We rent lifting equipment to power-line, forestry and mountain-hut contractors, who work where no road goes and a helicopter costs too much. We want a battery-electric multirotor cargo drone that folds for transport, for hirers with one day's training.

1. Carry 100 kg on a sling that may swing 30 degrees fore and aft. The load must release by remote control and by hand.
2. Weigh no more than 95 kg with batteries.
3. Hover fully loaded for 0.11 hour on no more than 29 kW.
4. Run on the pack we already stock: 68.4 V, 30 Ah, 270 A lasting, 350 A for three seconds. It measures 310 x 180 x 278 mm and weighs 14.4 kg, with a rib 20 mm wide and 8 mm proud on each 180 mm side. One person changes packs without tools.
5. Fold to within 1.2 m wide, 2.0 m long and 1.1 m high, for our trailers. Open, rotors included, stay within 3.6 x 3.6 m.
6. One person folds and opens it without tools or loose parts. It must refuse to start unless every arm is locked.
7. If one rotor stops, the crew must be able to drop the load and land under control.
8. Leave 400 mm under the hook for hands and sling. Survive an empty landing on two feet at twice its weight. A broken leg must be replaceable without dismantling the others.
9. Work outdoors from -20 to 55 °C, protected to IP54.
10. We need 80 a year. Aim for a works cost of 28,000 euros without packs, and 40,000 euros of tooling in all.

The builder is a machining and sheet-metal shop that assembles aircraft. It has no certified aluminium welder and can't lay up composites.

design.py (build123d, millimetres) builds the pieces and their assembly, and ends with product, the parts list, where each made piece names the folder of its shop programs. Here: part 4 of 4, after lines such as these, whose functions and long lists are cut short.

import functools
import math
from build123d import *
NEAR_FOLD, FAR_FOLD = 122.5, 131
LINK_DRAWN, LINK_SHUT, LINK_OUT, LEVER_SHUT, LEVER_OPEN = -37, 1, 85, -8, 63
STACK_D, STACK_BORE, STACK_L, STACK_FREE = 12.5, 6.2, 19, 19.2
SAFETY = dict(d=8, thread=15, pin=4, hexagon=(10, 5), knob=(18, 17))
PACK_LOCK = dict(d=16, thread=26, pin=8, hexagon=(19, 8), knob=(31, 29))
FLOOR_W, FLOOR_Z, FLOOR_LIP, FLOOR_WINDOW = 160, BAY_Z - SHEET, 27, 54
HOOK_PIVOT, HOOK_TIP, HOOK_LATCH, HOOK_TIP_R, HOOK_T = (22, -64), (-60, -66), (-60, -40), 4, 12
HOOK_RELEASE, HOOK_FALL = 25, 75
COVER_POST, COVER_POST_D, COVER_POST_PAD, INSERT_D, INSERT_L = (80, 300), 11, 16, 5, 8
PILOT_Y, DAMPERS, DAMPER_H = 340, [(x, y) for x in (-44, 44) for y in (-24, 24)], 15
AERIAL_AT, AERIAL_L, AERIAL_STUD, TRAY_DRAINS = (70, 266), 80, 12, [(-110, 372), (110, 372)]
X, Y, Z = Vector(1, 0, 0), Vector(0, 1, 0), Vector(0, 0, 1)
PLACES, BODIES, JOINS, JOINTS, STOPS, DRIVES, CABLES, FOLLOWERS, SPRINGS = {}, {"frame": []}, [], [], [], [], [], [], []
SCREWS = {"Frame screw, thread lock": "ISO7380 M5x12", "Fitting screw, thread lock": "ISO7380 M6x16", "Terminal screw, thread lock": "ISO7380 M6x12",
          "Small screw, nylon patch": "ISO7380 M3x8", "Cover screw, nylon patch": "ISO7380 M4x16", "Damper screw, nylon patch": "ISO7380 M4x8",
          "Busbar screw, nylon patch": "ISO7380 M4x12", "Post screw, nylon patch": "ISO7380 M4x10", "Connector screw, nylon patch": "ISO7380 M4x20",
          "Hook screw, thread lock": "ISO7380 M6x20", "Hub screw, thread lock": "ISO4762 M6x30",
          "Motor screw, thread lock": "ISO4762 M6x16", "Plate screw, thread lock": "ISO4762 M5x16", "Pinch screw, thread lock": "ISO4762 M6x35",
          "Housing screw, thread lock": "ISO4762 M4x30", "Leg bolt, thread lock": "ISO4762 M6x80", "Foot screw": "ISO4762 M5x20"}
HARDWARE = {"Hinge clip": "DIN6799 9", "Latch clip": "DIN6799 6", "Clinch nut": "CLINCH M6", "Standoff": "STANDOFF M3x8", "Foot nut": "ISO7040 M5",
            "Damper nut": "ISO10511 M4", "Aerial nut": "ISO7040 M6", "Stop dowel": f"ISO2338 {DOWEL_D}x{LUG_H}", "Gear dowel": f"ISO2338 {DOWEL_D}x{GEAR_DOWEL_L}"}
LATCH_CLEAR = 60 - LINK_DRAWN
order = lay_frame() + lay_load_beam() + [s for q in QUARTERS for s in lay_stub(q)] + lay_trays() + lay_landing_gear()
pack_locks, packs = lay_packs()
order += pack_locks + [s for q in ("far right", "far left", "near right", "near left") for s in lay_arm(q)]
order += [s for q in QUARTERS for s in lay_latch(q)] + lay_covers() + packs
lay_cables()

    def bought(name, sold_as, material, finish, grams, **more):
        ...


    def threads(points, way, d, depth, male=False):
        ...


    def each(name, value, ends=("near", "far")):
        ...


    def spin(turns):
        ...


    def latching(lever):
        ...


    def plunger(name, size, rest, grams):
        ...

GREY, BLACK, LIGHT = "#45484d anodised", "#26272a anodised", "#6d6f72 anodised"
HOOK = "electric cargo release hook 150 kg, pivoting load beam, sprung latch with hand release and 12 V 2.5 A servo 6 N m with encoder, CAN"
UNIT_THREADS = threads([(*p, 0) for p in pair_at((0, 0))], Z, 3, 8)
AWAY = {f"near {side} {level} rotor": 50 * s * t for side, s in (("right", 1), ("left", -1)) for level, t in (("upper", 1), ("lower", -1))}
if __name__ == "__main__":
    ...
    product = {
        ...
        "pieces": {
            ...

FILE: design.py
            **bought("Hook body", HOOK, "aluminium", BLACK, 640), **bought("Hook beam", HOOK, "stainless steel", "stainless steel", 125),
            **bought("Hook latch", HOOK, "stainless steel", "stainless steel", 85),
            **bought("Flight controller", "flight controller 5 V 4 W with two supply inputs, two CAN, PWM, three IMUs, two barometers, compass and dual GNSS receiver", "aluminium", "#d86a1c paint", 160),
            **bought("Radio", "telemetry and control radio 2.4 GHz 5 V 2 W, two aerial ports", "aluminium", BLACK, 70, threads=UNIT_THREADS),
            **bought("Converter", "DC-DC converter 36 to 100 V in, 12 V 5 A out, fused", "aluminium", "aluminium", 210, threads=UNIT_THREADS),
            **bought("Avionics supply", "power module 18S, 36 to 100 V in, 5.3 V 5 A out", "aluminium", "aluminium", 60, threads=UNIT_THREADS),
            **bought("Height radar", "24 GHz radar altimeter 12 V 2 W, CAN", "ABS", "black plastic", 75, threads=UNIT_THREADS),
            **bought("Antenna", "helical GNSS antenna 26 x 50", "ABS", "black plastic", 22),
            **bought("Radio aerial", "2.4 GHz whip antenna 80 mm, M6 stud, with coaxial lead", "ABS", "black plastic", 14, threads=threads([(0, 0, 0)], Z, 6, AERIAL_STUD, True)),
            **plunger("Safety catch", SAFETY, "no", 6), **plunger("Pack lock", PACK_LOCK, "with", 35),
            **bought("Stop springs", f"24 disc springs DIN 2093 A, 12.5 x 6.2 x 0.7, 660 N, in 8 sets of 3, free length {STACK_FREE}", "stainless spring steel", "stainless steel", 12),
            **bought("Loom tie", "cable tie 3.6 x 140, nylon, 180 N", "PA6", "black plastic", 0.5, flexible=True),
            **bought("Lead eyelet", "nylon shoulder bush 3 x 5 x 5, flange 9", "PA6", "#c9ccd0 plastic", 0.2),
            "Post insert": {"bought": f"INSERT M4x{INSERT_L}", "finish": "brass"},
            **bought("Damper", "waisted silicone gel mount 15 x 15 M4, 0.5 N/mm, stud 10 mm and tapped hole", "silicone", "black rubber", 5,
                     threads=threads([(0, 0, 0)], -Z, 4, 10, True) + threads([(0, 0, DAMPER_H)], -Z, 4, 5.5)),
            **bought("Hinge bush", "flanged composite bush 12 x 14 x 12, flange 20", "mild steel strip with sintered bronze and PTFE lining", "tin-plated steel", 4.9),
            **bought("Bay grommet", "rubber grommet for a 30 mm hole, 30 x 24, 2 mm panel", "rubber", "black rubber", 4.2, flexible=True),
            **bought("Tray grommet", "rubber grommet for a 25 mm hole, 25 x 19, 2 mm panel", "rubber", "black rubber", 3, flexible=True),
            **bought("Cover spacer", "aluminium round spacer M4 x 5, plain, outside 8", "aluminium", "aluminium", 0.5),
            **bought("Foot spacer", "aluminium round spacer M5 x 3, plain, outside 10", "aluminium", "aluminium", 0.5),
            "Sealing washer": {"bought": "NYLON M4", "finish": "black plastic"},
            **bought("Strip rivet", "blind rivet 3.2 x 10, dome, aluminium, grip 5 to 7", "aluminium", BLACK, 0.5, set=True),
            **bought("Bay rivet", "blind rivet 4.8 x 10, dome, aluminium, grip 4 to 6", "aluminium", BLACK, 1.2, set=True),
            **bought("Arm rivet", "stainless blind rivet 4.8 x 12, dome, A2, grip 6 to 8", "stainless steel", "blackened steel", 2.6, set=True),
            **bought("Tee rivet", "stainless blind rivet 3.2 x 8, dome, A2, grip 3 to 5", "stainless steel", "blackened steel", 0.9, set=True),
            **bought("Keeper rivet", "stainless blind rivet 3.2 x 12, dome, A2, grip 6.5 to 8.5", "stainless steel", "blackened steel", 1.1, set=True),
            **{name: {"bought": size, "finish": "#26272a zinc flake"} for name, size in SCREWS.items()},
            **{name: {"bought": size, "finish": "stainless steel"} for name, size in HARDWARE.items()},
        },
        "bodies": BODIES, "joins": JOINS, "joints": JOINTS, "stops": STOPS, "followers": FOLLOWERS, "springs": SPRINGS,
        "drives": DRIVES, "cables": CABLES, "order": order,
        "tools": [{"on": "Hook beam-1", "at": [0, 0, FLOOR_Z + HOOK_TIP[1] + HOOK_TIP_R], "payload_kg": 100}],
        "carries": [{"on": ["Hook beam-1"], "newtons": 1305}],  # 100 kg at the 1.33 g that the packs allow
        "balances": True,
        "show": [
            {"move": each("latch", LATCH_CLEAR), "seconds": 0.4},
            {"move": each("arm", NEAR_FOLD - 1.5, ["near"]), "seconds": 0.9},
            {"move": {**AWAY, **each("lever", 32 - LEVER_SHUT)}, "seconds": 0.3},
            {"move": each("arm", FAR_FOLD - 1.5, ["far"]), "seconds": 0.9},
            {"move": each("latch", 27 - LINK_DRAWN), "seconds": 0.3},
            *({"move": latching(lever), "seconds": 0.1, "steady": True} for lever in range(16, LEVER_SHUT - 1, -4)),
            {"move": spin(3), "seconds": 1.8, "steady": True},
            {"move": {**spin(3.5), "hook": HOOK_RELEASE}, "seconds": 0.3, "steady": True},
            {"move": {**spin(4.5), "hook beam": HOOK_FALL}, "seconds": 0.6, "steady": True},
        ],
        "spec": {"grams": 95000, "volts": 68.4, "watts": 29000, "run_hours": 0.11, "ip": 54, "use": "aircraft, outdoor", "celsius": [-20, 55], "rpm": 1750},
    }
